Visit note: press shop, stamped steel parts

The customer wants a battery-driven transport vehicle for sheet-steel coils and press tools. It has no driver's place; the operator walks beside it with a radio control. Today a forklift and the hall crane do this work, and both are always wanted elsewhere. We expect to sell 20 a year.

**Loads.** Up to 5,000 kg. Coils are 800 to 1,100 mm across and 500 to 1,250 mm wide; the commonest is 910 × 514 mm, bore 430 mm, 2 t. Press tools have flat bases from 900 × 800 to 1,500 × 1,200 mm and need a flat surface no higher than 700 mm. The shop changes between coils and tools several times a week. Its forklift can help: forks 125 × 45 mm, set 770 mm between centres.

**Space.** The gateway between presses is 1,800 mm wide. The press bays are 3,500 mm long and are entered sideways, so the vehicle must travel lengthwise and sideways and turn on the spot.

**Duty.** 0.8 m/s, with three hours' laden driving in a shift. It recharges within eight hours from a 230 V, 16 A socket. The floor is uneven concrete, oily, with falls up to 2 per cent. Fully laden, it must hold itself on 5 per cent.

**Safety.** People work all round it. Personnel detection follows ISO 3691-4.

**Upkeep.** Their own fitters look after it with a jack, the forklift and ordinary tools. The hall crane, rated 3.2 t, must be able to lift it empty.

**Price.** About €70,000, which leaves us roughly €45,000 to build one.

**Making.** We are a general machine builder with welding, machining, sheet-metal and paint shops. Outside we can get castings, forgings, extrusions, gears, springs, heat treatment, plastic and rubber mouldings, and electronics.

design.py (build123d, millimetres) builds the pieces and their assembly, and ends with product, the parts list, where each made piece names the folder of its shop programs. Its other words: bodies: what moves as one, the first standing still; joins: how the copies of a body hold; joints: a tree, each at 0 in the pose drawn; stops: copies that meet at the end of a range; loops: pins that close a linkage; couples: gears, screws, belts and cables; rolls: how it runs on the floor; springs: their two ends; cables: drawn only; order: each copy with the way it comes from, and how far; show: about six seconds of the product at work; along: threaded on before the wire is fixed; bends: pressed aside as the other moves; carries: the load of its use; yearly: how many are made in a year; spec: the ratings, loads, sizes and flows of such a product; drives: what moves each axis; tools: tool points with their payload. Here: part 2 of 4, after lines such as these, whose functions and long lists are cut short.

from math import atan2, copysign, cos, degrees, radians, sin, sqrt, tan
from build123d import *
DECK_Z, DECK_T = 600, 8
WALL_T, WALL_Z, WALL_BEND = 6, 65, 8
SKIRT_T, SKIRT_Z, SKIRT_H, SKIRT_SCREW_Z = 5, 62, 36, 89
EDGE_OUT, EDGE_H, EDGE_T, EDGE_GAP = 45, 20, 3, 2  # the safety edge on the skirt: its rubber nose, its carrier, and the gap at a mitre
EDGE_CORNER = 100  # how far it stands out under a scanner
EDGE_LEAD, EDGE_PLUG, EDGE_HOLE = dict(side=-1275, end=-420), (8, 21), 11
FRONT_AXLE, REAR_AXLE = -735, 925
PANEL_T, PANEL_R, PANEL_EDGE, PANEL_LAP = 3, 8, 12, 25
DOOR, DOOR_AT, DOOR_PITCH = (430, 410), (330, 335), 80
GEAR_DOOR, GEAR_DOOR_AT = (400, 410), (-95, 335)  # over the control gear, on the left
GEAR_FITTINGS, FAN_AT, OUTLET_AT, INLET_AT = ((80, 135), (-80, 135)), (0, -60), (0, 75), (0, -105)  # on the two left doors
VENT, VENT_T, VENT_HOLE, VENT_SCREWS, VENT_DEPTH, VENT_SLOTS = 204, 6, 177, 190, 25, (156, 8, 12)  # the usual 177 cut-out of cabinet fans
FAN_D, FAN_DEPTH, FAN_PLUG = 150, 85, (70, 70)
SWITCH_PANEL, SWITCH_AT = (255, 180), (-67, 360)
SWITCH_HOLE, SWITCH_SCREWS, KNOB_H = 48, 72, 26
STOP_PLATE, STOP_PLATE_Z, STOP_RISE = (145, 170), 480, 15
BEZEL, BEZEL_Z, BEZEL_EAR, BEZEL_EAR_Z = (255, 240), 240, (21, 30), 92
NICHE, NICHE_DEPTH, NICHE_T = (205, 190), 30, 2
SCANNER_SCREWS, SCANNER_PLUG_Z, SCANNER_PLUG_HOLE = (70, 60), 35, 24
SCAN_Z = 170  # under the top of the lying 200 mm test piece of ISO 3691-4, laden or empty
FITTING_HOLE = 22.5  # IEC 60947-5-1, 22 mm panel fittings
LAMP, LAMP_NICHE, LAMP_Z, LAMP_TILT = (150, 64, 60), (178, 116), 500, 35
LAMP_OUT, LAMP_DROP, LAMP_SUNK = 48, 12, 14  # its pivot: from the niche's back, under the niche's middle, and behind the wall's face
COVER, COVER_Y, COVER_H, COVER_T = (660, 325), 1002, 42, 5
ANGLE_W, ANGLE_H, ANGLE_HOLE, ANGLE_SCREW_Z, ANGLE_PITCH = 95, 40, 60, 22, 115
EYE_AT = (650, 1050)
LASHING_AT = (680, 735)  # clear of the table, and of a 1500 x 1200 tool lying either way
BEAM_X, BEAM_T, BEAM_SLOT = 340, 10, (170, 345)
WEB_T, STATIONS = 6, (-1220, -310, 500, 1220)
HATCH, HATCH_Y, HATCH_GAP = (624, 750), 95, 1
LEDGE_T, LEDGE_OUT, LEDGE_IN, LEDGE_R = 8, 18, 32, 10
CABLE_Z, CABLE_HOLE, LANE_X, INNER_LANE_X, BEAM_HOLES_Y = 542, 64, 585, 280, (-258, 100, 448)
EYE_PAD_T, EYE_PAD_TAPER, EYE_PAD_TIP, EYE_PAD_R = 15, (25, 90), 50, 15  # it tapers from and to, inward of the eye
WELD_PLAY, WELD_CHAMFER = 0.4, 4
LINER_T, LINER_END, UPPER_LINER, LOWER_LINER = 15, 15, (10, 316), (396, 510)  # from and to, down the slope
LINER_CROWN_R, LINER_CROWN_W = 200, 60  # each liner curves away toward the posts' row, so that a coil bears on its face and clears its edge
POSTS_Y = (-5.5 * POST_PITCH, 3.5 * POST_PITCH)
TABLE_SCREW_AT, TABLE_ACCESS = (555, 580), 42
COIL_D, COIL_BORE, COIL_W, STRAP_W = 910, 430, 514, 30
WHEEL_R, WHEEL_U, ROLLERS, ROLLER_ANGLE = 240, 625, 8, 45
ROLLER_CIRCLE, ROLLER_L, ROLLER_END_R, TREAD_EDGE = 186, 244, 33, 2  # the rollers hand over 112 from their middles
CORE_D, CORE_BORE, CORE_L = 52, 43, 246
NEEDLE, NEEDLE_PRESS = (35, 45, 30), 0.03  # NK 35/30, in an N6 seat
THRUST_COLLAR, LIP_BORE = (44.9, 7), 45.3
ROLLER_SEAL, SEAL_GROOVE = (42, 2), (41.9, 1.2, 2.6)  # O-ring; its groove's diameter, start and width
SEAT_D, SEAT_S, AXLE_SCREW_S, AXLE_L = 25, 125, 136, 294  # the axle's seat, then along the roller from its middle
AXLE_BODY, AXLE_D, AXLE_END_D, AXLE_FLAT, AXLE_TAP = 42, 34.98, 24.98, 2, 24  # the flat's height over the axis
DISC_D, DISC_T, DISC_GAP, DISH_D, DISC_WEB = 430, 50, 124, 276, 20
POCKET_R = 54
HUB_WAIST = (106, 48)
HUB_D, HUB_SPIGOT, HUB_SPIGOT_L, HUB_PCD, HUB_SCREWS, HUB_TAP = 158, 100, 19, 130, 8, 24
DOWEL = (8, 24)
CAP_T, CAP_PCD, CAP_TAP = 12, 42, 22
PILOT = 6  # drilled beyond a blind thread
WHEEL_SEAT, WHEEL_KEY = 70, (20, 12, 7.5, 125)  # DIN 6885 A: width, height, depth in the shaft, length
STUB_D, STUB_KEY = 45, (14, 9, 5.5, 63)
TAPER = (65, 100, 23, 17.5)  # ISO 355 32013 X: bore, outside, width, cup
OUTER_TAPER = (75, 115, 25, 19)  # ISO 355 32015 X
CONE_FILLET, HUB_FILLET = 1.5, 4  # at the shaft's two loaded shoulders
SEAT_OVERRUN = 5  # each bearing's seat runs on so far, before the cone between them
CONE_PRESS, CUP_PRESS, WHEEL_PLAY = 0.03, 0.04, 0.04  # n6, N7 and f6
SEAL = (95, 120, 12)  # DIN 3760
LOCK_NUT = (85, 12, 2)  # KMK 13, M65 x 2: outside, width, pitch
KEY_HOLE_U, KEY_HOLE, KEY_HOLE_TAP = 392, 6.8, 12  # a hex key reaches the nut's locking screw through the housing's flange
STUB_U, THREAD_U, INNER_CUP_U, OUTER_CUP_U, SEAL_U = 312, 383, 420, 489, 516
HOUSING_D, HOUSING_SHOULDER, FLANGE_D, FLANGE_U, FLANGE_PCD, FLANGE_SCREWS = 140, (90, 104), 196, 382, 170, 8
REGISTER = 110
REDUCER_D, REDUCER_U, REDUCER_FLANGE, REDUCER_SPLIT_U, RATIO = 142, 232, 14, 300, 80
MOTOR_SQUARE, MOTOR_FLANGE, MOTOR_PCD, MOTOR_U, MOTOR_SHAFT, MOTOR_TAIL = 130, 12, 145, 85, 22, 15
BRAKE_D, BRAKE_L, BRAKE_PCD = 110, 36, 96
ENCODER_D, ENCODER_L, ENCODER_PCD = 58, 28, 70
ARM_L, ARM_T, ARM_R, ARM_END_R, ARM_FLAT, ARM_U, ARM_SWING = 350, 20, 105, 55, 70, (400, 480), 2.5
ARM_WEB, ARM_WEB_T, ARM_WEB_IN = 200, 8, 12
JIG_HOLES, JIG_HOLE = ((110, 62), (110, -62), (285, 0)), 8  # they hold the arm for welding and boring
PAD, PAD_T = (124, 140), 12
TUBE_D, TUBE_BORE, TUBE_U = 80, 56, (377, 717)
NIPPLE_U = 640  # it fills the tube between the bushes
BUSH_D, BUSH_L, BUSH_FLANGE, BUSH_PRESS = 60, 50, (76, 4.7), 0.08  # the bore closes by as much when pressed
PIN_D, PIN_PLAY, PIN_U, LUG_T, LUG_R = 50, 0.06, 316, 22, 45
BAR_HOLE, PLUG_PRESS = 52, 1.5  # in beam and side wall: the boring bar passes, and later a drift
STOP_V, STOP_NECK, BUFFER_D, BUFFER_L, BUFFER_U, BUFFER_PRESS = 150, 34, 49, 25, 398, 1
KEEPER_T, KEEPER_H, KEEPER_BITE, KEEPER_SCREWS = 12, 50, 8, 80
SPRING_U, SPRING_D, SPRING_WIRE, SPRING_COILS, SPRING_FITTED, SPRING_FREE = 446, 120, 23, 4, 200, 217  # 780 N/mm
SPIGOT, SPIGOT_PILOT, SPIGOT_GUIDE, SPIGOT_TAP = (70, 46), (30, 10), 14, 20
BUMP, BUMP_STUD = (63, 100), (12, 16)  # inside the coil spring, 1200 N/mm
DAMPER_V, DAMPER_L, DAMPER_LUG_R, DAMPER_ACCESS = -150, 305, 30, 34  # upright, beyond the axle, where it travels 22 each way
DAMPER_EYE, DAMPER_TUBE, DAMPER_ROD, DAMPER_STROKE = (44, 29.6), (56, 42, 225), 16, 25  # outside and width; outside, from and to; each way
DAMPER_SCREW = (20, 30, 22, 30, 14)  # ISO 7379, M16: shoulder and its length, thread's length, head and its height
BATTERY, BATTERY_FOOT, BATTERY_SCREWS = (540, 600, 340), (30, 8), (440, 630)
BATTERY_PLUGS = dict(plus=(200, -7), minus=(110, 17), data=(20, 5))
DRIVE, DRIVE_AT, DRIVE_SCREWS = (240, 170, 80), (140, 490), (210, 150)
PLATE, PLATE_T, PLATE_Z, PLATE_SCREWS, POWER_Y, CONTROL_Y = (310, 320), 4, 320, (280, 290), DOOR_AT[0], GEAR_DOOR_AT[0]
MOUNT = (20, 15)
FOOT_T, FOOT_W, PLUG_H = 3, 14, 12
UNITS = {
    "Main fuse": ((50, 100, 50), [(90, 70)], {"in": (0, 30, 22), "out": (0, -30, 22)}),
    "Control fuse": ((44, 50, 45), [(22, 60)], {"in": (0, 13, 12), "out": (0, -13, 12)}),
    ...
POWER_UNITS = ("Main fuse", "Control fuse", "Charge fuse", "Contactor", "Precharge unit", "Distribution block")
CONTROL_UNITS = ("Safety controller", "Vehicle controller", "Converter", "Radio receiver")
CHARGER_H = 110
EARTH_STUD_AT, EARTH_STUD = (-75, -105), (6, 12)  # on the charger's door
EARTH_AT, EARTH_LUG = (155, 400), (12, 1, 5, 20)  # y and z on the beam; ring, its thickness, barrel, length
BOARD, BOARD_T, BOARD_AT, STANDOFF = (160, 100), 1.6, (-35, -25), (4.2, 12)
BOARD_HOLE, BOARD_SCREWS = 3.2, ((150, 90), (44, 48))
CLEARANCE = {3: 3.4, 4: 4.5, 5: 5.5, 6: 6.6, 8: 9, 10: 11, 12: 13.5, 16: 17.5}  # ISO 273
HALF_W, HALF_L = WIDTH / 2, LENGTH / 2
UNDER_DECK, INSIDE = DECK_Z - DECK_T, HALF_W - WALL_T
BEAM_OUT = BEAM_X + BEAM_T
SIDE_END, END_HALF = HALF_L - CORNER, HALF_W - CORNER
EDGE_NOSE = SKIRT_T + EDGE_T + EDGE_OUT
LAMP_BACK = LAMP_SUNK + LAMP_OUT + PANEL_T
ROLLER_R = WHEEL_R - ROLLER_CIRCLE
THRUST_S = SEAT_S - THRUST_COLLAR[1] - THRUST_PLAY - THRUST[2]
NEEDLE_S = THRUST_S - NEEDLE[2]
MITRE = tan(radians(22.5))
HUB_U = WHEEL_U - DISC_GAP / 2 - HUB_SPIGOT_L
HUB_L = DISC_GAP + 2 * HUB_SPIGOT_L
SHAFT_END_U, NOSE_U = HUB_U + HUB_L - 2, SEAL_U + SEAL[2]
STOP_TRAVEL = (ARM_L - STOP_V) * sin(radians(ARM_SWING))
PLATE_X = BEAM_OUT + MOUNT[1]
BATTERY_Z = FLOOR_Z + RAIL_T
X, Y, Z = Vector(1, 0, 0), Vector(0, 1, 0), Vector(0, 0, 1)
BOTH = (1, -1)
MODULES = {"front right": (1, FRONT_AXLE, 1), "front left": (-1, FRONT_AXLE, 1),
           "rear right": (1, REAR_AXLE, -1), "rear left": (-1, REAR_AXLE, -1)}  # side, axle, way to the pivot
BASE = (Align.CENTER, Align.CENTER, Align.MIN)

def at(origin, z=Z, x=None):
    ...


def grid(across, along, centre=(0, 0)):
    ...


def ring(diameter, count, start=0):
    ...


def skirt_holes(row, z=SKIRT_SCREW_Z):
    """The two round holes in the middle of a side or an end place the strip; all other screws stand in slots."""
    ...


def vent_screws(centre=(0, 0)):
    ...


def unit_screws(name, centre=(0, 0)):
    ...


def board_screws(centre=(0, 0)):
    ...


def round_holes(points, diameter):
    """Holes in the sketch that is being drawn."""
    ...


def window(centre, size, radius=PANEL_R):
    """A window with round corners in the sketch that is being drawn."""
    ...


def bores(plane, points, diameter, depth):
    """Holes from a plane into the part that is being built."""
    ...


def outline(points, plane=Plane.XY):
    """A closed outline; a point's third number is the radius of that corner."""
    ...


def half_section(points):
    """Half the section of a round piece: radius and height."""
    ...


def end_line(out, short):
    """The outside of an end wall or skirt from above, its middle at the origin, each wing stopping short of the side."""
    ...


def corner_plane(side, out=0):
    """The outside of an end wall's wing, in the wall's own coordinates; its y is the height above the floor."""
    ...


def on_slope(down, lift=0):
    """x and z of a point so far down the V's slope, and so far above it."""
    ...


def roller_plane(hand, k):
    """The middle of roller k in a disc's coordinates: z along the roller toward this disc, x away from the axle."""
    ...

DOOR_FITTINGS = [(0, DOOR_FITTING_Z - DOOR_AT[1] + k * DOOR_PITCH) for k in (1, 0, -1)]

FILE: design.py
def make_coil():
    """The load: a strapped coil, its axis along z."""
    with BuildPart() as part:
        with BuildSketch():
            Circle(COIL_D / 2)
            round_holes([(0, 0)], COIL_BORE)
        extrude(amount=COIL_W / 2, both=True)
        with BuildSketch(Plane.XY.offset(-COIL_W / 6)):
            Circle(COIL_D / 2 + 1)
            round_holes([(0, 0)], COIL_D - 2)
        extrude(amount=STRAP_W / 2, both=True)
        for angle in (0, 50, 180):
            with BuildSketch(Plane.XZ.rotated((0, 0, angle))):
                with Locations(((COIL_D + COIL_BORE) / 4, 0)):
                    Rectangle((COIL_D - COIL_BORE) / 2 + 3, COIL_W + 1.6)
            extrude(amount=STRAP_W / 2, both=True)
    return part.part


# ================================================================ wheel
def roller_seat():
    """The room that a roller's end, its axle and its screw take in a disc."""
    with BuildPart() as part:
        for radius, depth in ((POCKET_R, -100), (SEAT_D / 2, 60)):
            with BuildSketch(Plane.XY.offset(SEAT_S)):
                SlotCenterPoint((35, 0), (0, 0), 2 * radius)
            extrude(amount=depth)
        with Locations(Plane((0, 0, AXLE_SCREW_S), Z, -X)):
            Cylinder(5, SEAT_D / 2 + AXLE_TAP, align=BASE)
            Cylinder(4.25, SEAT_D / 2 + AXLE_TAP + PILOT, align=BASE)
    return part.part


def wheel_disc(hand):
    """Inner face at z = 0. Each roller drops into a slanted pocket that is open to the rim; the floor presses its axle into a half-round seat."""
    with BuildPart() as part:
        revolve(half_section([(HUB_SPIGOT / 2 + 1, 0), (DISC_D / 2 - 1, 0), (DISC_D / 2, 1), (DISC_D / 2, DISC_T - 1), (DISC_D / 2 - 1, DISC_T),
                              (DISH_D / 2 + 1, DISC_T), (DISH_D / 2, DISC_T - 1), (DISH_D / 2, DISC_WEB), (HUB_SPIGOT / 2, DISC_WEB), (HUB_SPIGOT / 2, 1)]), Axis.Z)
        web = Plane.XY.offset(DISC_WEB)
        bores(web, ring(HUB_PCD, HUB_SCREWS, 180 / HUB_SCREWS), CLEARANCE[12], DISC_WEB)
        bores(web, [(HUB_PCD / 2, 0)], DOWEL[0] + 0.05, DISC_WEB)
        with Locations(*[roller_plane(hand, k) for k in range(ROLLERS)]):
            add(roller_seat(), mode=Mode.SUBTRACT)
    return part.part


def make_right_disc():
    return wheel_disc(1)


def make_left_disc():
    return wheel_disc(-1)


def make_hub():
    r, spigot, bore, step = HUB_D / 2, HUB_SPIGOT / 2 - 0.05, WHEEL_SEAT / 2, HUB_SPIGOT_L
    flange = (HUB_L - HUB_WAIST[1]) / 2
    half = [(bore, HUB_FILLET), (bore + HUB_FILLET, 0), (spigot - 1, 0), (spigot, 1), (spigot, step), (r - 1, step), (r, step + 1),
            (r, flange), (HUB_WAIST[0] / 2, flange)]
    with BuildPart() as part:
        revolve(half_section(half + [(x, HUB_L - z) for x, z in half[::-1]]), Axis.Z)
        Box(bore + WHEEL_KEY[1] - WHEEL_KEY[2] + 0.4, WHEEL_KEY[0], HUB_L, align=(Align.MIN, Align.CENTER, Align.MIN), mode=Mode.SUBTRACT)
        for face in (Plane.XY.offset(HUB_L - step), Plane((0, 0, step), X, -Z)):
            bores(face, ring(HUB_PCD, HUB_SCREWS, 180 / HUB_SCREWS), 12, HUB_TAP)
            bores(face, ring(HUB_PCD, HUB_SCREWS, 180 / HUB_SCREWS), 10.2, HUB_TAP + PILOT)
            bores(face, [(HUB_PCD / 2, 0)], DOWEL[0] - 0.02, DOWEL[1] / 2 + 2)
            bores(face, [(HUB_PCD / 2, 0)], DOWEL[0] - 0.2, DOWEL[1] / 2 + PILOT)
    return part.part


def make_hub_cap():
    r = HUB_SPIGOT / 2 - 1
    with BuildPart() as part:
        revolve(half_section([(0, 0), (r - 0.5, 0), (r, 0.5), (r, CAP_T - 3), (r - 3, CAP_T), (0, CAP_T)]), Axis.Z)
        bores(Plane.XY.offset(CAP_T), ring(CAP_PCD, 3, 60), CLEARANCE[10], CAP_T)
    return part.part


def barrel():
    """A roller's outside, solid."""
    half = ROLLER_L / 2
    with BuildPart() as part:
        with BuildSketch(Plane.XZ) as section:
            with BuildLine():
                ThreePointArc((ROLLER_END_R, -half), (ROLLER_R, 0), (ROLLER_END_R, half))
                Polyline((ROLLER_END_R, half), (0, half), (0, -half), (ROLLER_END_R, -half))
            make_face()
            fillet(section.vertices().group_by(Axis.X)[-1], TREAD_EDGE)
        revolve(axis=Axis.Z)
    return part.part


def make_roller_core():
    """A plain tube that bows with its axle. Each end takes a needle bearing and a thrust washer, and reaches over the collar's seal."""
    seat, lip, half = (NEEDLE[1] - NEEDLE_PRESS) / 2, LIP_BORE / 2, CORE_L / 2
    end = [(CORE_D / 2, half), (lip + 0.5, half), (lip, half - 1), (lip, THRUST_S), (seat, THRUST_S - 1), (seat, NEEDLE_S), (CORE_BORE / 2, NEEDLE_S)]
    with BuildPart() as part:
        revolve(half_section(end + [(r, -z) for r, z in end[::-1]]), Axis.Z)
    return part.part


def make_roller_tread():
    """95 Shore A. Its arc keeps the wheel round, and falls away at the ends, where the thinner tread may give less."""
    with BuildPart() as part:
        add(barrel())
        Cylinder(CORE_D / 2, CORE_L, mode=Mode.SUBTRACT)
    return part.part


AXLE_STEPS, AXLE_FILLET = (NEEDLE_S - 1.5, THRUST_S - 1.5), 1


def axle_end():
    """From the thick middle over the raceway to the end that lies in the disc."""
    body, race, end, tip = AXLE_BODY / 2, AXLE_D / 2, AXLE_END_D / 2, AXLE_L / 2
    inner, outer = AXLE_STEPS
    return [(body, inner - 1), (body - 1, inner), (race, inner, AXLE_FILLET), (race, outer - 1), (race - 0.5, outer), (end, outer, AXLE_FILLET),
            (end, tip - 1), (end - 1, tip), (0, tip)]


def make_roller_axle():
    with BuildPart() as part:
        revolve(half_section([(r, -z, *blend) for r, z, *blend in axle_end()[::-1]] + axle_end()), Axis.Z)
        with Locations(*[(AXLE_FLAT, 0, j * AXLE_L / 2) for j in BOTH]):
            Box(AXLE_END_D, AXLE_BODY, AXLE_L - 2 * SEAT_S, align=(Align.MIN, Align.CENTER, Align.CENTER), mode=Mode.SUBTRACT)
        bores(Plane.YZ.offset(AXLE_FLAT), [(0, j * AXLE_SCREW_S) for j in BOTH], CLEARANCE[10], AXLE_END_D)
    return part.part


def make_thrust_collar():
    """It stands still against the disc, is the thrust washer's running face and carries the seal, which keeps it in a loose roller."""
    r, bore, height = THRUST_COLLAR[0] / 2, SEAT_D / 2 + 0.02, THRUST_COLLAR[1]
    floor, start, end = SEAL_GROOVE[0] / 2, SEAL_GROOVE[1], SEAL_GROOVE[1] + SEAL_GROOVE[2]
    with BuildPart() as part:
        revolve(half_section([(bore, 0), (r, 0), (r, start), (floor, start), (floor, end), (r, end), (r, height - 1), (r - 1, height),
                              (bore + 0.5, height), (bore, height - 0.5)]), Axis.Z)
    return part.part


# ================================================================ swing arm and wheel bearing
def shaft_profile():
    """z = 0 at the reducer's end."""
    stub, seat, collar, wheel, nut_face = STUB_D / 2 - 0.01, TAPER[0] / 2, SEAL[0] / 2, (WHEEL_SEAT - WHEEL_PLAY) / 2, INNER_CUP_U - TAPER[2]
    outer, shoulder = (OUTER_TAPER[0] + CONE_PRESS) / 2, OUTER_CUP_U + OUTER_TAPER[2]
    line = [(0, STUB_U), (stub - 1, STUB_U), (stub, STUB_U + 1), (stub, THREAD_U), (seat - 1.5, THREAD_U), (seat, THREAD_U + 1.5),
            (seat, nut_face - 2), (seat - 1.5, nut_face - 2), (seat - 1.5, nut_face + 2), (seat + CONE_PRESS / 2, nut_face + 2),
            (seat + CONE_PRESS / 2, INNER_CUP_U + SEAT_OVERRUN), (outer, OUTER_CUP_U - SEAT_OVERRUN),
            (outer, shoulder, CONE_FILLET), (collar - 1, shoulder), (collar, shoulder + 2),
            (collar, HUB_U - 2), (collar - 1, HUB_U), (wheel, HUB_U, HUB_FILLET), (wheel, SHAFT_END_U - 1), (wheel - 1, SHAFT_END_U), (0, SHAFT_END_U)]
    return [(r, u - STUB_U, *blend) for r, u, *blend in line]


KEYSEATS = ((STUB_KEY, STUB_D, (THREAD_U - STUB_U) / 2), (WHEEL_KEY, WHEEL_SEAT, HUB_U + HUB_L / 2 - STUB_U))  # key, seat, middle


def make_wheel_shaft():
    with BuildPart() as part:
        revolve(half_section(shaft_profile()), Axis.Z)
        for (width, _, depth, length), seat, middle in KEYSEATS:
            with BuildSketch(Plane((seat / 2 - depth, 0, middle), Z, X)):
                SlotOverall(length, width)
            extrude(amount=depth, mode=Mode.SUBTRACT)
        bores(Plane.XY.offset(SHAFT_END_U - STUB_U), ring(CAP_PCD, 3, 60), 10, CAP_TAP)
        bores(Plane.XY.offset(SHAFT_END_U - STUB_U), ring(CAP_PCD, 3, 60), 8.5, CAP_TAP + PILOT)
    return part.part


def housing_profile():
    """Outside from the reducer's face to the nose, and inside the same way; z = 0 at the reducer's face."""
    r, flange, seal, register = HOUSING_D / 2 - 0.03, FLANGE_D / 2, SEAL[1] / 2, REGISTER / 2
    (cup, outer_cup), (shoulder, outer_shoulder) = ((size[1] - CUP_PRESS) / 2 for size in (TAPER, OUTER_TAPER)), (d / 2 for d in HOUSING_SHOULDER)
    outside = [(flange - 1, FLANGE_U), (flange, FLANGE_U + 1), (flange, ARM_U[0] - 1), (flange - 1, ARM_U[0]), (r, ARM_U[0]), (r, NOSE_U - 2), (r - 1, NOSE_U)]
    inside = [(register + 0.5, FLANGE_U), (register, FLANGE_U + 0.5), (register, FLANGE_U + 6), (cup + 0.5, FLANGE_U + 6), (cup, FLANGE_U + 7),
              (cup, INNER_CUP_U), (shoulder, INNER_CUP_U), (shoulder, INNER_CUP_U + 10), (outer_shoulder, INNER_CUP_U + 20), (outer_shoulder, OUTER_CUP_U),
              (outer_cup, OUTER_CUP_U), (outer_cup, SEAL_U - 1), (outer_cup + 0.5, SEAL_U), (seal, SEAL_U), (seal, NOSE_U - 1), (seal + 0.5, NOSE_U)]
    return [[(x, u - FLANGE_U) for x, u in line] for line in (outside, inside)]


def make_bearing_housing():
    outside, inside = housing_profile()
    with BuildPart() as part:
        revolve(half_section(outside + inside[::-1]), Axis.Z)
        bores(Plane.XY.offset(ARM_U[0] - FLANGE_U), ring(FLANGE_PCD, FLANGE_SCREWS, 180 / FLANGE_SCREWS), CLEARANCE[12], ARM_U[0] - FLANGE_U)
        rim = Plane((-FLANGE_D / 2, 0, KEY_HOLE_U - FLANGE_U), Z, -X)
        bores(rim, [(0, 0)], 8, KEY_HOLE_TAP)
        bores(rim, [(0, 0)], KEY_HOLE, FLANGE_D / 2)
    return part.part


ARM_EDGE = ((ARM_FLAT, ARM_R), (ARM_L + ARM_END_R, ARM_END_R - 5))  # the arm's tapering edge


def arm_outline(tail):
    """The axle at the origin, the pivot on +x; tail: the corners beyond the axle."""
    half = [*tail, (-ARM_FLAT, ARM_R, 10), (*ARM_EDGE[0], 10), (*ARM_EDGE[1], 35)]
    return outline([(x, -y, r) for x, y, r in half] + half[::-1])


def make_inner_arm_plate():
    with BuildPart() as part:
        with BuildSketch():
            add(arm_outline([(-ARM_R, 45, 20)]))
            round_holes([(0, 0)], HOUSING_D)
            round_holes([(ARM_L, 0)], TUBE_D + WELD_PLAY)
            round_holes(ring(FLANGE_PCD, FLANGE_SCREWS, 180 / FLANGE_SCREWS), 12)
            round_holes(JIG_HOLES, JIG_HOLE)
            with Locations((STOP_V, 0)):
                SlotOverall(BUFFER_D + 2 * STOP_TRAVEL, BUFFER_D + 4, rotation=90, mode=Mode.SUBTRACT)
        extrude(amount=ARM_T)
    return part.part


def make_outer_arm_plate():
    with BuildPart() as part:
        with BuildSketch():
            add(arm_outline([(DAMPER_V - DAMPER_LUG_R, DAMPER_LUG_R, DAMPER_LUG_R - 5), (-ARM_R, DAMPER_LUG_R, 20)]))
            round_holes([(DAMPER_V, 0)], 16)
            round_holes([(0, 0)], HOUSING_D)
            round_holes([(ARM_L, 0)], TUBE_D + WELD_PLAY)
            round_holes([((STOP_V + ARM_L) / 2 - 60, 0)], 90)
            round_holes(JIG_HOLES, JIG_HOLE)
        extrude(amount=ARM_T)
    return part.part


def make_arm_web():
    with BuildPart() as part:
        with BuildSketch():
            Rectangle(ARM_WEB, ARM_U[1] - ARM_U[0] - ARM_T)
        extrude(amount=ARM_WEB_T)
    return part.part


def make_spring_pad():
    with BuildPart() as part:
        with BuildSketch():
            RectangleRounded(*PAD, 20)
            round_holes([(0, 0)], SPIGOT_PILOT[0] + WELD_PLAY)
        extrude(amount=PAD_T)
    return part.part


def make_pivot_tube():
    length, r, seat = TUBE_U[1] - TUBE_U[0], TUBE_D / 2, BUSH_D / 2
    half = [(TUBE_BORE / 2, BUSH_L + 2), (seat, BUSH_L + 2), (seat, 1), (seat + 0.5, 0), (r - 1, 0), (r, 1)]
    with BuildPart() as part:
        revolve(half_section(half + [(x, length - z) for x, z in half[::-1]]), Axis.Z)
        bores(Plane((r, 0, NIPPLE_U - TUBE_U[0]), Z, X), [(0, 0)], 6, r)
    return part.part


def make_pivot_bush():
    bore, r, flange, height = (PIN_D + BUSH_PRESS) / 2, (BUSH_D + BUSH_PRESS) / 2, BUSH_FLANGE[0] / 2, BUSH_FLANGE[1]
    with BuildPart() as part:
        revolve(half_section([(bore + 0.5, -height), (flange, -height), (flange, 0), (r, 0), (r, BUSH_L - 1.5), (r - 0.5, BUSH_L),
                              (bore + 0.5, BUSH_L), (bore, BUSH_L - 0.5), (bore, 0.5 - height)]), Axis.Z)
    return part.part


def pivot_pin_profile():
    r, length = (PIN_D - PIN_PLAY) / 2, INSIDE - 2 - PIN_U
    return [(0, 0), (r - 1, 0), (r, 1), (r, length - 5), (r - 2, length), (0, length)]


def stop_pin_profile():
    r, neck, step = (PIN_D - PIN_PLAY) / 2, STOP_NECK / 2 - 0.05, BUFFER_U - PIN_U
    return [(0, 0), (r - 1, 0), (r, 1), (r, step - 1), (r - 1, step), (neck, step), (neck, step + BUFFER_L), (neck - 1, step + BUFFER_L + 1), (0, step + BUFFER_L + 1)]


KEEPER_SLOT = (BEAM_X - KEEPER_T - PIN_U - 0.2, KEEPER_T + 0.4)  # from the pin's end, and its width


def kept_pin(profile):
    """A pin with a slot on its +x side for the keeper plate (as DIN 15058)."""
    with BuildPart() as part:
        revolve(half_section(profile), Axis.Z)
        with Locations((PIN_D / 2 - KEEPER_BITE, 0, KEEPER_SLOT[0])):
            Box(KEEPER_BITE, PIN_D, KEEPER_SLOT[1], align=(Align.MIN, Align.CENTER, Align.MIN), mode=Mode.SUBTRACT)
    return part.part


def make_pivot_pin():
    return kept_pin(pivot_pin_profile())


def make_stop_pin():
    return kept_pin(stop_pin_profile())


def make_keeper_plate():
    with BuildPart() as part:
        with BuildSketch():
            RectangleRounded(ARM_L - STOP_V - PIN_D + 2 * KEEPER_BITE - 0.8, KEEPER_H, 3)
            round_holes(ring(KEEPER_SCREWS, 2), CLEARANCE[8])
        extrude(amount=KEEPER_T)
    return part.part


def sleeve(bore, outside, length):
    with BuildPart() as part:
        with BuildSketch():
            Circle(outside / 2)
            round_holes([(0, 0)], bore)
        extrude(amount=length)
    return part.part


def make_buffer_sleeve():
    """92 Shore A, stretched onto its pin; it carries the hanging wheel when the vehicle is lifted."""
    return sleeve(STOP_NECK - BUFFER_PRESS, BUFFER_D, BUFFER_L)


def make_suspension_spring():
    return sleeve(SPRING_D - 2 * SPRING_WIRE, SPRING_D, SPRING_FITTED)


# ================================================================ mounting plates and board
def mounting_plate(units, standoffs=()):
    with BuildPart() as part:
        with BuildSketch():
            RectangleRounded(*PLATE, PANEL_R)
            round_holes(grid(*PLATE_SCREWS), CLEARANCE[6])
            round_holes([p for name in units for centre in UNITS[name][1] for p in unit_screws(name, centre)], 4)
            if standoffs:
                round_holes(standoffs, STANDOFF[0])
        extrude(amount=PLATE_T)
    return part.part


def make_power_plate():
    return mounting_plate(POWER_UNITS)


def make_control_plate():
    return mounting_plate(CONTROL_UNITS, board_screws(BOARD_AT))


def make_control_board():
    with BuildPart() as part:
        with BuildSketch():
            Rectangle(*BOARD)
            round_holes(board_screws(), BOARD_HOLE)
        extrude(amount=BOARD_T)
    return part.part


# ================================================================ bought: fasteners and bearings
def screw(d, length, head, socket):
    """A socket screw; head is the half section above the bearing face."""
    with BuildPart() as part:
        revolve(half_section([(0, -length), (d / 2 - 0.6, -length), (d / 2, 0.6 - length), *head]), Axis.Z)
        with BuildSketch(Plane.XY.offset(head[-1][1])):
            RegularPolygon(socket / 2, 6, major_radius=False)
        extrude(amount=-0.45 * d, mode=Mode.SUBTRACT)
    return part.part


def cap_screw(d, length):
    r, socket = {4: (3.5, 3), 5: (4.25, 4), 6: (5, 5), 8: (6.5, 6), 10: (8, 8), 12: (9, 10), 16: (12, 14)}[d]
    return screw(d, length, [(d / 2, 0), (r, 0), (r, 0.9 * d), (r - 0.09 * d, d), (0, d)], socket)


def button_screw(d, length):
    r, socket = {3: (2.85, 2), 5: (4.75, 3), 6: (5.25, 4), 8: (7, 5), 10: (8.75, 6)}[d]
    return screw(d, length, [(d / 2, 0), (r, 0), (r, 0.08 * d), (0.85 * r, 0.28 * d), (0.5 * r, 0.55 * d), (0, 0.55 * d)], socket)


def sunk_screw(d, length):
    return screw(d, length, [(d / 2, -0.62 * d), (1.12 * d, 0), (0, 0)], 0.625 * d)


def set_screw(d, length):
    return screw(d, length, [(d / 2, 0), (0, 0)], d / 2)


def make_damper_screw():
    """z = 0 at the face of its shoulder."""
    d, length, thread_l, head, height = DAMPER_SCREW
    r = d / 2 - 0.02
    return screw(16, thread_l, [(8, 0), (r, 0), (r, length), (head / 2, length), (head / 2, length + height - 1), (head / 2 - 1, length + height), (0, length + height)], d / 2)


def damper_eye():
    """A bushed eye about y; the damper's axis is z."""
    with BuildPart() as part:
        with BuildSketch(Plane.XZ):
            Circle(DAMPER_EYE[0] / 2)
            round_holes([(0, 0)], DAMPER_SCREW[0] + 0.04)
        extrude(amount=DAMPER_EYE[1] / 2, both=True)
    return part.part


PISTON, PISTON_Z = (36, 20), 130  # across and long; its middle above the lower eye

def make_damper_tube():
    (d, start, end), neck, rod, bore, room = DAMPER_TUBE, DAMPER_EYE[0] / 2 - 4, DAMPER_ROD / 2 + 0.03, PISTON[0] / 2 + 0.03, PISTON[1] / 2 + DAMPER_STROKE
    with BuildPart() as part:
        add(damper_eye())
        revolve(half_section([(0, neck), (12, neck), (12, start), (d / 2, start, 4), (d / 2, end, 4), (rod, end), (rod, PISTON_Z + room), (bore, PISTON_Z + room),
                              (bore, PISTON_Z - room), (0, PISTON_Z - room)]), Axis.Z)
    return part.part


def make_damper_rod():
    """Its eye at the origin, its piston below."""
    neck, rod, top = DAMPER_EYE[0] / 2 - 4, DAMPER_ROD / 2, PISTON_Z + PISTON[1] / 2 - DAMPER_L
    with BuildPart() as part:
        add(damper_eye())
        revolve(half_section([(0, top - PISTON[1]), (PISTON[0] / 2, top - PISTON[1]), (PISTON[0] / 2, top), (rod, top), (rod, -neck), (0, -neck)]), Axis.Z)
    return part.part


def make_grease_nipple():
    with BuildPart() as part:
        revolve(half_section([(0, -5.5), (2.4, -5.5), (3, -4.9), (3, 0), (2.2, 3), (2.2, 5.5), (3.25, 7.5), (2, 10), (0, 10)]), Axis.Z)
        with BuildSketch():
            RegularPolygon(3.5, 6, major_radius=False)
        extrude(amount=3)
    return part.part


def make_wall_plug():
    """Its face at z = 0, flush with the wall; it seats on the lug behind."""
    r = (BAR_HOLE + PLUG_PRESS) / 2
    with BuildPart() as part:
        revolve(half_section([(0, 0), (r, 0), (r, 1.5 - WALL_T), (r - 1, -WALL_T), (r - 5, -WALL_T), (r - 5, -3), (0, -3)]), Axis.Z)
    return part.part


def make_bump_buffer():
    r, (stud, length) = BUMP[0] / 2, BUMP_STUD
    with BuildPart() as part:
        revolve(half_section([(0, -length), (stud / 2 - 1, -length), (stud / 2, 1 - length), (stud / 2, 0), (r, 0), (r, BUMP[1], 3), (0, BUMP[1])]), Axis.Z)
    return part.part


def nylon_nut(d):
    flats, hexagon, height = {6: (10, 5.2, 7), 8: (13, 6.8, 9.2)}[d]
    with BuildPart() as part:
        with BuildSketch():
            RegularPolygon(flats / 2, 6, major_radius=False)
        extrude(amount=hexagon)
        Cone(flats / 2 - 0.1, 0.4 * flats, height, align=BASE)
        bores(Plane.XY.offset(height), [(0, 0)], d, height)
    return part.part


def make_earth_stud():
    with BuildPart() as part:
        Cylinder(EARTH_STUD[0] / 2, EARTH_STUD[1], align=BASE)
        chamfer(part.edges().sort_by(Axis.Z)[-1], 0.6)
    return part.part


def make_dowel():
    with BuildPart() as part:
        Cylinder(DOWEL[0] / 2, DOWEL[1], align=BASE)
        chamfer(part.edges().filter_by(GeomType.CIRCLE), 0.8)
    return part.part


def parallel_key(key):
    with BuildPart() as part:
        with BuildSketch():
            SlotOverall(key[3], key[0])
        extrude(amount=key[1])
    return part.part


def bearing_cup(size):
    r, width = size[1] / 2, size[3]
    with BuildPart() as part:
        revolve(half_section([(r - 7, 0), (r, 0, 1), (r, width), (r - 2, width)]), Axis.Z)
    return part.part


def bearing_cone(size):
    """With its rollers and cage."""
    bore, r, width, cup = size[0] / 2, size[1] / 2, size[2], size[3]
    with BuildPart() as part:
        revolve(half_section([(bore, 0), (r - 12, 0), (r - 12, cup / 10), (r - 6.53, cup / 10), (r - 2.03, cup), (r - 9, width - 3), (r - 9, width),
                              (bore, width, CONE_FILLET + 0.3)]), Axis.Z)
    return part.part


def make_shaft_seal():
    bore, r, width = SEAL[0] / 2, SEAL[1] / 2, SEAL[2]
    with BuildPart() as part:
        revolve(half_section([(r - 2, 0), (r, 0), (r, width), (bore + 1, width), (bore, 4), (bore + 1, 2), (bore + 3.5, 2), (bore + 3.5, width - 2), (r - 2, width - 2)]), Axis.Z)
    return part.part


def make_lock_nut():
    with BuildPart() as part:
        with BuildSketch():
            Circle(LOCK_NUT[0] / 2)
            round_holes([(0, 0)], TAPER[0])
            with PolarLocations(LOCK_NUT[0] / 2, 4, 45):
                Rectangle(6, 7, mode=Mode.SUBTRACT)
        extrude(amount=LOCK_NUT[1])
        with BuildSketch(Plane((-LOCK_NUT[0] / 2, 0, LOCK_NUT[1] / 2), Z, X)):  # the locking screw's socket
            RegularPolygon(1.5, 6, major_radius=False)
        extrude(amount=3, mode=Mode.SUBTRACT)
    return part.part


O_RING = (120, 3)


def o_ring(bore, cord):
    with BuildPart() as part:
        Torus((bore + cord) / 2, cord / 2)
    return part.part


def make_lifting_eye():
    with BuildPart() as part:
        revolve(half_section([(0, -45), (14, -45), (15, -44), (15, 0), (32.5, 0), (32.5, 8), (20, 20), (0, 20)]), Axis.Z)
        with Locations((0, 0, 56)):
            Torus(42, 12, rotation=(90, 0, 0))
    return part.part


def grommet(wall, hole=CABLE_HOLE):
    bore, r, lip = hole / 2 - 4, hole / 2, hole / 2 + min(3, hole / 20)
    half = [(r, wall / 2), (lip, wall / 2), (lip, wall / 2 + 2), (r, wall / 2 + 3), (bore, wall / 2 + 2)]
    with BuildPart() as part:
        revolve(half_section(half + [(x, -z) for x, z in half[::-1]]), Axis.Z)
    return part.part


def make_earth_lug():
    """Its barrel points along x."""
    eye, thickness, sleeve_d, length = EARTH_LUG
    with BuildPart() as part:
        with BuildSketch():
            Circle(eye / 2)
            Rectangle(length, sleeve_d - 1, align=(Align.MIN, Align.CENTER))
            round_holes([(0, 0)], CLEARANCE[6])
        extrude(amount=thickness)
        with Locations(Plane((length / 2, 0, sleeve_d / 2 + 0.3), Z, X)):
            Cylinder(sleeve_d / 2, length / 2, align=BASE)
    return part.part


def make_rubber_mount():
    with BuildPart() as part:
        revolve(half_section([(0, -10), (3, -10), (3, 0), (MOUNT[0] / 2, 0), (MOUNT[0] / 2, MOUNT[1]), (3, MOUNT[1]), (3, MOUNT[1] - 9), (0, MOUNT[1] - 9)]), Axis.Z)
    return part.part


# ================================================================ bought: drive
REDUCER_L, SPLIT = FLANGE_U - REDUCER_U, REDUCER_SPLIT_U - REDUCER_U
MOTOR_L = REDUCER_U - MOTOR_U
MOTOR_PLUG, BRAKE_PLUG, ENCODER_PLUG = (MOTOR_L - 62, 115), (BRAKE_L / 2, 70), (ENCODER_L / 2 - 2, 46)  # along, and up from the axis


BRAKE_PLUGS_APART, ENCODER_PLUGS_APART = 24, 18  # one for the safety controller; the other for the release socket, or the drive


def radial_plug(along, height, diameter, start, aside=0):
    """A socket that stands up from the unit being built."""
    with Locations(Plane((start, aside, along), Z, X)):
        Cylinder(diameter / 2, height - start, align=BASE)


def tail_hole():
    """The motor tail's section with its flat, as a sketch of its own."""
    with BuildSketch() as sketch:
        Circle(MOTOR_TAIL / 2)
        with Locations((MOTOR_TAIL / 2, 0)):
            Rectangle(3, MOTOR_TAIL, mode=Mode.SUBTRACT)
    return sketch.sketch


def make_reducer_case():
    """z = 0 at the motor's face."""
    r, face, groove, register = REDUCER_D / 2, REDUCER_L, O_RING[0] / 2, REGISTER / 2
    with BuildPart() as part:
        revolve(half_section([(0, 30), (r, 30), (r, face - REDUCER_FLANGE), (FLANGE_D / 2, face - REDUCER_FLANGE), (FLANGE_D / 2, face), (groove + 3.7, face),
                              (groove + 3.7, face - 2.3), (groove - 0.3, face - 2.3), (groove - 0.3, face), (register - 0.02, face), (register - 0.02, face + 4),
                              (register - 1, face + 5), (46, face + 5), (46, face), (0, face)]), Axis.Z)
        with BuildSketch():
            RectangleRounded(MOTOR_SQUARE, MOTOR_SQUARE, 12)
        extrude(amount=30)
        revolve(half_section([(0, 0), (register, 0), (register, 5), (20, 5), (20, 18), (25.05, 18), (25.05, SPLIT - 0.5), (35.05, SPLIT - 0.5), (35.05, face - 4.9),
                              (30, face - 4.9), (30, face), (0, face)]), Axis.Z, mode=Mode.SUBTRACT)
        bores(Plane.XY.offset(face), ring(FLANGE_PCD, FLANGE_SCREWS, 180 / FLANGE_SCREWS), CLEARANCE[12], REDUCER_FLANGE)
        bores(Plane((0, 0, 0), X, -Z), ring(MOTOR_PCD, 4, 45), 8, 18)
    return part.part


def make_reducer_output():
    with BuildPart() as part:
        revolve(half_section([(0, SPLIT - 0.4), (35, SPLIT - 0.4), (35, REDUCER_L - 5), (29.5, REDUCER_L - 5), (29.5, REDUCER_L - 1), (STUB_D / 2 + 1, REDUCER_L - 1),
                              (STUB_D / 2, REDUCER_L - 2), (STUB_D / 2, SPLIT + 10), (0, SPLIT + 10)]), Axis.Z)
        with Locations((0, 0, SPLIT + 10)):
            Box(STUB_D / 2 + STUB_KEY[1] - STUB_KEY[2] + 0.3, STUB_KEY[0], REDUCER_L, align=(Align.MIN, Align.CENTER, Align.MIN), mode=Mode.SUBTRACT)
    return part.part


def make_reducer_input():
    with BuildPart() as part:
        with Locations((0, 0, 18.1)):
            Cylinder(25, SPLIT - 18.7, align=BASE)
        Cylinder(MOTOR_SHAFT / 2, SPLIT - 8, align=BASE, mode=Mode.SUBTRACT)
        Box(MOTOR_SHAFT / 2 + 2.8, 6, SPLIT - 8, align=(Align.MIN, Align.CENTER, Align.MIN), mode=Mode.SUBTRACT)
    return part.part


def make_motor_stator():
    """z = 0 at the brake's face."""
    r, flange = MOTOR_SQUARE / 2 - 1, MOTOR_L - MOTOR_FLANGE
    with BuildPart() as part:
        revolve(half_section([(0, 0), (r - 3, 0), (r, 3), (r, MOTOR_L), (REGISTER / 2 - 0.02, MOTOR_L), (REGISTER / 2 - 0.02, MOTOR_L + 3),
                              (REGISTER / 2 - 1, MOTOR_L + 4), (0, MOTOR_L + 4)]), Axis.Z)
        with BuildSketch(Plane.XY.offset(flange)):
            RectangleRounded(MOTOR_SQUARE, MOTOR_SQUARE, 12)
            round_holes(ring(MOTOR_PCD, 4, 45), CLEARANCE[8])
        extrude(amount=MOTOR_FLANGE)
        with Locations((r + 8, 0, MOTOR_PLUG[0])):
            Box(36, 46, 46)
        radial_plug(*MOTOR_PLUG, 26, r)
        revolve(half_section([(0, 0), (MOTOR_TAIL / 2 + 0.03, 0), (MOTOR_TAIL / 2 + 0.03, 14.9), (35.4, 14.9), (35.4, flange - 4.9), (MOTOR_SHAFT / 2 + 0.03, flange - 4.9),
                              (MOTOR_SHAFT / 2 + 0.03, MOTOR_L + 4), (0, MOTOR_L + 4)]), Axis.Z, mode=Mode.SUBTRACT)
        bores(Plane((0, 0, 0), X, -Z), ring(BRAKE_PCD, 3, 60), 5, 12)
    return part.part


def make_motor_rotor():
    core_end, nose = MOTOR_L - MOTOR_FLANGE - 5, MOTOR_L + SPLIT - 10
    with BuildPart() as part:
        revolve(half_section([(0, -1), (MOTOR_TAIL / 2, -1), (MOTOR_TAIL / 2, 15), (35, 15), (35, core_end), (MOTOR_SHAFT / 2, core_end),
                              (MOTOR_SHAFT / 2, nose - 1), (MOTOR_SHAFT / 2 - 1, nose), (0, nose)]), Axis.Z)
        extrude(tail_hole(), BRAKE_L + ENCODER_L - 6, dir=-Z)
        with BuildSketch(Plane((0, 0, nose - 22), Z, X)):
            SlotOverall(36, 6)
        extrude(amount=MOTOR_SHAFT / 2 + 2.5)
    return part.part


def make_brake_body():
    """z = 0 at the encoder's face."""
    with BuildPart() as part:
        revolve(half_section([(13, 0), (BRAKE_D / 2, 0), (BRAKE_D / 2, BRAKE_L), (13, BRAKE_L), (13, 32.2), (39, 32.2), (39, 23.8), (13, 23.8)]), Axis.Z)
        for j in BOTH:
            radial_plug(*BRAKE_PLUG, 14, BRAKE_D / 2 - 5, j * BRAKE_PLUGS_APART / 2)
        bores(Plane.XY.offset(BRAKE_L), ring(BRAKE_PCD, 3, 60), CLEARANCE[5], BRAKE_L)
        bores(Plane((0, 0, 0), X, -Z), ring(ENCODER_PCD, 2, 90), 4, 10)
    return part.part


def make_brake_disc():
    with BuildPart() as part:
        revolve(half_section([(0, 14), (12, 14), (12, 24), (38, 24), (38, 32), (0, 32)]), Axis.Z)
        extrude(tail_hole(), BRAKE_L, dir=Z, mode=Mode.SUBTRACT)
    return part.part


def make_encoder_case():
    r, ears = ENCODER_D / 2, ENCODER_PCD / 2 + 6
    with BuildPart() as part:
        revolve(half_section([(0, 0), (r, 0), (r, ENCODER_L - 3), (ears, ENCODER_L - 3), (ears, ENCODER_L), (9, ENCODER_L), (9, ENCODER_L - 3.8),
                              (14.1, ENCODER_L - 3.8), (14.1, 4.8), (0, 4.8)]), Axis.Z)
        for j in BOTH:
            radial_plug(*ENCODER_PLUG, 14, r - 7, j * ENCODER_PLUGS_APART / 2)
        bores(Plane.XY.offset(ENCODER_L), ring(ENCODER_PCD, 2, 90), CLEARANCE[4], 3)
    return part.part


def make_encoder_hub():
    with BuildPart() as part:
        with Locations((0, 0, 5)):
            Cylinder(14, ENCODER_L - 9, align=BASE)
        extrude(tail_hole(), ENCODER_L, dir=Z, mode=Mode.SUBTRACT)
    return part.part


# ================================================================ bought: electrics
def plugs(height, sockets):
    """Keyed sockets on top of the unit being built."""
    for x, y, diameter in sockets:
        with Locations((x, y, height)):
            Cylinder(diameter / 2, PLUG_H, align=BASE)
            with Locations((diameter / 2, 0, 0)):
                Box(2, 3, PLUG_H, align=BASE)


def cased_unit(name):
    (length, width, height), _, sockets = UNITS[name]
    with BuildPart() as part:
        with BuildSketch():
            RectangleRounded(length, width + 2 * FOOT_W, 3)
            round_holes(unit_screws(name), CLEARANCE[4])
        extrude(amount=FOOT_T)
        with BuildSketch():
            RectangleRounded(length, width, 4)
        extrude(amount=height)
        plugs(height, sockets.values())
    return part.part


def finned_unit(size, screws, fins):
    """A case with ribbed flanks on a foot that takes four M6 screws."""
    length, width, height = size
    with BuildPart() as part:
        with BuildSketch():
            RectangleRounded(length, width, 5)
            round_holes(grid(*screws), CLEARANCE[6])
        extrude(amount=FOOT_T)
        Box(length, screws[1] - 50, height, align=BASE)
        with GridLocations(length / fins, 0, fins, 1):
            Box(3, screws[1] - 20, height - 8, align=BASE)
    return part.part


DRIVE_PLUGS = dict(motor=(-40, 0, 26), encoder=(70, 0, 14))
DRIVE_END_PLUGS = dict(feed=(55, 26), bus=(22, 14))  # height, diameter


def make_servo_drive():
    with BuildPart() as part:
        add(finned_unit(DRIVE, DRIVE_SCREWS, 14))
        plugs(DRIVE[2], DRIVE_PLUGS.values())
        for height, diameter in DRIVE_END_PLUGS.values():
            with Locations(Plane((DRIVE[0] / 2, 0, height), Z, X)):
                Cylinder(diameter / 2, PLUG_H, align=BASE)
    return part.part


CHARGER_PLUGS = dict(mains=(60, -20, 20), plus=(100, 60, 16), minus=(70, 60, 16), fan=(120, -60, 12))


def make_charger():
    with BuildPart() as part:
        add(finned_unit((*PLATE, CHARGER_H), PLATE_SCREWS, 18))
        plugs(CHARGER_H, CHARGER_PLUGS.values())
    return part.part


def vent_housing():
    """A louvred grille on a box for the filter mat, the door's face at z = 0. The mat isn't drawn"""
    with BuildPart() as part:
        with BuildSketch():
            RectangleRounded(VENT, VENT, 6)
            round_holes(vent_screws(), CLEARANCE[5])
            with GridLocations(0, 1.7 * VENT_SLOTS[1], 1, VENT_SLOTS[2]):
                Rectangle(*VENT_SLOTS[:2], mode=Mode.SUBTRACT)
        extrude(amount=VENT_T)
        with BuildSketch():
            RectangleRounded(VENT_HOLE - 1, VENT_HOLE - 1, 12)
            window((0, 0), (VENT_HOLE - 7, VENT_HOLE - 7), 9)
        extrude(amount=-VENT_DEPTH)
    return part.part


def make_outlet_filter():
    return vent_housing()


def make_filter_fan():
    with BuildPart() as part:
        add(vent_housing())
        with BuildSketch(Plane.XY.offset(-VENT_DEPTH)):
            RectangleRounded(VENT_HOLE - 1, VENT_HOLE - 1, 12)
            round_holes([(0, 0)], FAN_D)
        extrude(amount=3)
        with BuildSketch(Plane.XY.offset(-VENT_DEPTH)):
            Circle(FAN_D / 2 + 3)
            round_holes([(0, 0)], FAN_D)
            Circle(FAN_D / 5)
            Rectangle(FAN_D + 2, 4)
            Rectangle(4, FAN_D + 2)
        extrude(amount=VENT_DEPTH - FAN_DEPTH)
        with Locations((*FAN_PLUG, -VENT_DEPTH - PLUG_H)):
            Cylinder(6, PLUG_H, align=BASE)
    return part.part


def make_battery():
    length, width, height = BATTERY
    with BuildPart() as part:
        with BuildSketch():
            RectangleRounded(length, width + 2 * BATTERY_FOOT[0], 10)
            round_holes(grid(*BATTERY_SCREWS), CLEARANCE[10])
        extrude(amount=BATTERY_FOOT[1])
        with BuildSketch():
            RectangleRounded(length, width, 12)
        extrude(amount=height)
        plugs(height, [(*p, 24) for p in BATTERY_PLUGS.values()])
        with BuildSketch(Plane.XZ.offset(width / 2 - 30), Plane.XZ.offset(30 - width / 2)):
            with Locations((0, height + 10)):
                RectangleRounded(70, 80, 25)
            round_holes([(0, height + 25)], 28)
        extrude(amount=4, both=True)
    return part.part


FITTING_DEPTH, FITTING_THREAD, COLLAR_T = 55, 14, 1.5


def panel_fitting(head):
    """A 22 mm fitting, the panel's face at z = 0; head is its half section in front."""
    with BuildPart() as part:
        revolve(half_section([(0, -FITTING_DEPTH), (9.5, -FITTING_DEPTH), (9.5, -FITTING_THREAD), (11, -FITTING_THREAD), (11, 0), *head]), Axis.Z)
    return part.part


def make_stop_button():
    return panel_fitting([(16, 0), (16, 10), (11, 12), (11, 18), (21, 20), (21, 26, 2), (12, 32, 12), (0, 32)])


def make_stop_collar():
    return sleeve(FITTING_HOLE, 60, COLLAR_T)


def make_pilot_lamp():
    return panel_fitting([(19, 0), (19, 5), (16, 5), (16, 18, 9), (0, 18)])


def make_reset_button():
    return panel_fitting([(20, 0), (20, 10, 2), (15, 10), (15, 14, 2), (0, 14)])


def make_buzzer():
    return panel_fitting([(19, 0), (19, 12, 3), (4, 12), (4, 8), (0, 8)])


def make_aerial():
    return panel_fitting([(24, 0), (22, 16, 6), (0, 16)])


def make_release_socket():
    return panel_fitting([(16, 0), (16, 3), (14, 3), (14, 18, 2), (0, 18)])


def make_fitting_nut():
    with BuildPart() as part:
        with BuildSketch():
            RegularPolygon(15, 6, major_radius=False)
            round_holes([(0, 0)], 22)
        extrude(amount=6)
    return part.part


REAR_UNIT = (90, 100, 85)


def rear_unit():
    """A case behind a panel, held by two M6 screws from the front, with a nose through the panel."""
    with BuildPart() as part:
        with BuildSketch():
            RectangleRounded(*REAR_UNIT[:2], 8)
        extrude(amount=-REAR_UNIT[2])
        Cylinder(SWITCH_HOLE / 2 - 1, 14, align=BASE)
        bores(Plane.XY, ring(SWITCH_SCREWS, 2), 6, 12)
    return part.part


ISOLATOR_STUDS = ((0, 28), (0, -28))


def make_isolator():
    with BuildPart() as part:
        add(rear_unit())
        with BuildSketch():
            SlotOverall(SWITCH_HOLE - 4, 14, rotation=90)
        extrude(amount=KNOB_H)
        with Locations(*[(x, y, -REAR_UNIT[2] - PLUG_H) for x, y in ISOLATOR_STUDS]):
            Cylinder(11, PLUG_H, align=BASE)
    return part.part


INLET_CONTACT = (0, -30)  # the socket of the contact that the cord's plug opens


def make_charging_inlet():
    with BuildPart() as part:
        add(rear_unit())
        bores(Plane.XY.offset(14), [(0, 0)], SWITCH_HOLE - 10, 30)
        with Locations((0, 0, -REAR_UNIT[2] - PLUG_H)):
            Cylinder(10, PLUG_H, align=BASE)
            with Locations(INLET_CONTACT):
                Cylinder(6, PLUG_H, align=BASE)
    return part.part


SCANNER, SCANNER_HEAD = (107, 110, 103), (44, 38, 40)  # case; the window's two radii and height


def make_scanner():
    """Its back at z = 0, y up. It hangs head down, the head's axis 30 outside the corner's wall."""
    width, height, depth = SCANNER
    wide, narrow, tall = SCANNER_HEAD
    floor = SCAN_Z + tall / 2 - BEZEL_Z
    with BuildPart() as part:
        with BuildSketch(Plane((0, floor, 0), X, Y)):
            add(outline([(-width / 2, 0), (width / 2, 0), (width / 2, -depth, wide), (-width / 2, -depth, wide)]))
        extrude(amount=height)
        with Locations(Plane((0, floor, depth - wide - 1), X, -Y)):
            Cone(wide, narrow, tall, align=BASE)
        with Locations((0, SCANNER_PLUG_Z, -PLUG_H)):
            Cylinder(8, PLUG_H, align=BASE)
        bores(Plane((0, 0, 0), X, -Z), grid(*SCANNER_SCREWS), 5, 10)
    return part.part


def safety_edge(line, nose, holes, lead):
    """A switching rubber nose on a flat carrier. line(out) is the carrier's course seen from above, so far outside the wall, which lies on the XZ plane."""
    face = SKIRT_T + EDGE_T
    with BuildPart() as part:
        extrude(outline(nose + line(face)[::-1], Plane.XY.offset(SKIRT_Z)), EDGE_H, dir=Z)
        tips = [Vector(*p, SKIRT_Z + z) for p in nose for z in (0, EDGE_H)]
        fillet([e for e in part.edges() if e.length > EDGE_H + 1 and all(min((Vector(v) - p).length for p in tips) < 0.1 for v in e.vertices())], EDGE_H / 2 - 2)
        extrude(outline(line(face) + line(SKIRT_T)[::-1], Plane.XY.offset(SKIRT_Z)), SKIRT_H, dir=Z)
        for plane, row in holes:
            extrude(plane.offset(face) * skirt_holes(row), -EDGE_T, mode=Mode.SUBTRACT)
        with Locations(Plane((lead, -SKIRT_T, SKIRT_SCREW_Z), X, Y)):
            Cylinder(EDGE_PLUG[0] / 2, EDGE_PLUG[1], align=BASE)
    return part.part


def make_side_edge():
    def line(out):
        return [(i * (SIDE_END + out * MITRE), -out) for i in (-1, 1)]

    return safety_edge(line, line(EDGE_NOSE), [(Plane.XZ, "side")], EDGE_LEAD["side"])


def make_end_edge():
    """Its nose swells at both corners, to stand ahead of the scanners."""
    _, _, (half, front), (x, y) = end_line(EDGE_NOSE, EDGE_GAP)
    swell = (EDGE_CORNER - EDGE_NOSE) * sqrt(2)
    nose = [(half + swell, front), (x, y - swell), (x, y)]
    holes = [(Plane.XZ, "end")] + [(corner_plane(side), "corner") for side in BOTH]
    return safety_edge(lambda out: end_line(out, EDGE_GAP), [(-a, b) for a, b in nose[::-1]] + nose, holes, EDGE_LEAD["end"])


def make_floor_lamp():
    """Shines along +z; it tilts about x."""
    width, height, depth = LAMP
    with BuildPart() as part:
        with BuildSketch(Plane.YZ):
            RectangleRounded(height, depth, 10)
        extrude(amount=width / 2, both=True)
        with Locations(*[(k * width / 3.2, 0, depth / 2) for k in (-1, 0, 1)]):
            Cylinder(20, 3, align=BASE)
        for side in BOTH:
            bores(Plane((side * width / 2, 0, 0), Y, X * side), [(0, 0)], 8, 12)
    return part.part


# ================================================================ where every copy stands
def point(module, u, v=0, w=0):
    side, axle, way = MODULES[module]
    return Vector(side * u, axle + way * v, WHEEL_R + w)


def outward(module):
    return X * MODULES[module][0]


def to_pivot(module):
    return Y * MODULES[module][2]


def hand_of(module):
    return MODULES[module][0] * MODULES[module][2]


def on_axle(u, way=1):
    """On each module's axle: z outward (or inward), x up."""
    return [at(point(m, u), outward(m) * way, Z) for m in MODULES]


def in_arm(u, v=0, way=1, along=1):
    """In each module's arm: z outward (or inward), x toward the pivot (or away)."""
    return [at(point(m, u, v), outward(m) * way, to_pivot(m) * along) for m in MODULES]


def upright(u, w, way=1):
    """Over each module's axle: z up (or down), x outward."""
    return [at(point(m, u, 0, w), Z * way, outward(m)) for m in MODULES]


def on(places, points, z=0, flip=False):
    """At points of each place's own plane."""
    return [place * Pos(x, y, z) * Rot(180 * flip, 0, 0) for place in places for x, y in points]


def woven(*lists):
    """The lists' items in turn, so that one module's copies stay together."""
    return [item for items in zip(*lists) for item in items]


def arm_webs(module):
    (v0, w0), (v1, w1) = ARM_EDGE
    places = []
    for j in BOTH:
        along = (to_pivot(module) * (v1 - v0) + Z * j * (w1 - w0)).normalized()
        inward = (to_pivot(module) * (w1 - w0) - Z * j * (v1 - v0)).normalized()
        start = point(module, (ARM_U[0] + ARM_T + ARM_U[1]) / 2, v0, j * w0)
        places.append(at(start + along * (ARM_WEB / 2 + 20) + inward * ARM_WEB_IN, inward, along))
    return places


HERE = [(0, 0)]
ENDS = [Location(), Rot(0, 0, 180)]
DECK_TOP = [Pos(0, 0, DECK_Z)]
END_WALLS = [turn * Pos(0, -HALF_L, 0) for turn in ENDS]
END_FACES = [wall * Location(Plane.XZ) for wall in END_WALLS]
WINGS = [(wall, side * flip) for wall, flip in zip(END_WALLS, BOTH) for side in BOTH]  # as MODULES
CORNERS = [wall * Location(corner_plane(side)) for wall, side in WINGS]
BEZELS = [corner * Pos(0, BEZEL_Z, 0) * Rot(0, 0, 90 - 90 * side) for corner, (_, side) in zip(CORNERS, WINGS)]
SIDE_EDGES = [turn * Pos(HALF_W, 0, 0) * Rot(0, 0, 90) for turn in ENDS]


def on_sides(points, out=0):
    """On the right, then the left wall, at (y, z): z points out and y up."""
    return [at((side * (HALF_W + out), y, z), X * side, Y * side) for side in BOTH for y, z in points]


DOORS, SWITCH_PANELS, GEAR_DOORS = on_sides([DOOR_AT]), on_sides([SWITCH_AT])[:1], on_sides([GEAR_DOOR_AT])[1:]
RIMS = on_sides([(FRONT_AXLE, 0), (REAR_AXLE, 0)])
PANEL_EARTH = at((DOORS[1] * Pos(*EARTH_STUD_AT, 0)).position, X, Z)
INLETS, FANS, OUTLETS = on(DOORS[1:], [INLET_AT]), on(GEAR_DOORS, [FAN_AT], PANEL_T), on(DOORS[1:], [OUTLET_AT], PANEL_T)
NICHES = on(CORNERS, [(0, BEZEL_Z)], -NICHE_DEPTH)
STOPS = on(CORNERS, [(0, STOP_PLATE_Z + STOP_RISE)], PANEL_T)
LAMP_NICHES = on(END_FACES, [(0, LAMP_Z)], -LAMP_BACK)
LAMP_BRACKETS = on(LAMP_NICHES, HERE, PANEL_T)
LAMPS = [bracket * Pos(0, -LAMP_DROP, LAMP_OUT) * Rot(LAMP_TILT, 0, 0) for bracket in LAMP_BRACKETS]
ANGLES = [at((i * COVER[0] / 2, j * COVER_Y, DECK_Z), Z, X * i) for j in BOTH for i in BOTH]
COVER_BOLTS = on([angle * Location(Plane.YZ) for angle in ANGLES], [(k * ANGLE_PITCH, ANGLE_SCREW_Z) for k in (-1, 0, 1)])
EARTH = at((-BEAM_OUT, *EARTH_AT), -X, Z)
# Each stands behind a door of its own, its screws in line with the opening
POWER_PLATE = at((PLATE_X, POWER_Y, PLATE_Z), X, Y)
CONTROL_PLATE, CHARGER = (at((-PLATE_X, y, PLATE_Z), -X, -Y) for y in (CONTROL_Y, POWER_Y))
BOARD_PLACE = CONTROL_PLATE * Pos(*BOARD_AT, STANDOFF[1])
UNIT_PLACES = {name: on([POWER_PLATE if name in POWER_UNITS else CONTROL_PLATE], UNITS[name][1], PLATE_T) for name in UNITS}
BATTERY_PLACE = Pos(0, HATCH_Y, BATTERY_Z)
DRIVES = [at(point(m, BEAM_X, DRIVE_AT[0], DRIVE_AT[1] - WHEEL_R), -outward(m), to_pivot(m)) for m in MODULES]
OUTER_DISCS, INNER_DISCS = on_axle(WHEEL_U + DISC_GAP / 2), on_axle(WHEEL_U - DISC_GAP / 2, -1)
DISCS = woven(OUTER_DISCS, INNER_DISCS)
ROLLER_PLACES = [disc * Location(roller_plane(hand_of(m), k)) for m, disc in zip(MODULES, OUTER_DISCS) for k in range(ROLLERS)]
ROLLER_ENDS = [roller * Rot(turn, 0, 0) for roller in ROLLER_PLACES for turn in (0, 180)]
PIVOT_TUBES = [at(point(m, TUBE_U[0], ARM_L), outward(m), Z - to_pivot(m)) for m in MODULES]  # the nipple looks up into the arch
LINER_CROWN_AT = on_slope(UPPER_LINER[1] - LINER_CROWN_W, LINER_T - LINER_CROWN_R)  # the axis of the upper liner's crown
COIL_AT = Vector(0, sum(POSTS_Y) / 2, LINER_CROWN_AT[1] + sqrt((COIL_D / 2 + LINER_CROWN_R) ** 2 - LINER_CROWN_AT[0] ** 2))
DOOR_FITTING_PLACES = on(DOORS[:1], DOOR_FITTINGS, PANEL_T) + on(GEAR_DOORS, GEAR_FITTINGS, PANEL_T)

PLACES = {
    # frame
    "Deck": [Pos(0, 0, UNDER_DECK)],
    "Hatch ledge": [Pos(0, HATCH_Y, UNDER_DECK - LEDGE_T)],
    "Eye boss": on(DECK_TOP, grid(2 * EYE_AT[0], 2 * EYE_AT[1]), -DECK_T),
    "Eye pad": [at((i * EYE_AT[0], j * EYE_AT[1], UNDER_DECK - EYE_PAD_T), Z, X * i) for j in BOTH for i in BOTH],
    "Table boss": on(DECK_TOP, grid(2 * TABLE_SCREW_AT[0], 2 * TABLE_SCREW_AT[1]) + grid(2 * LASHING_AT[0], 2 * LASHING_AT[1]), -DECK_T),
    "Main beam": [at((i * (BEAM_X + BEAM_T / 2), 0, 0), X, Y) for i in BOTH],
    "Cross member": [at((0, y, 0), -Y, X) for y in STATIONS[1:3]],
    "End cross member": [at((0, y, 0), -Y, X) for y in STATIONS[::3]],
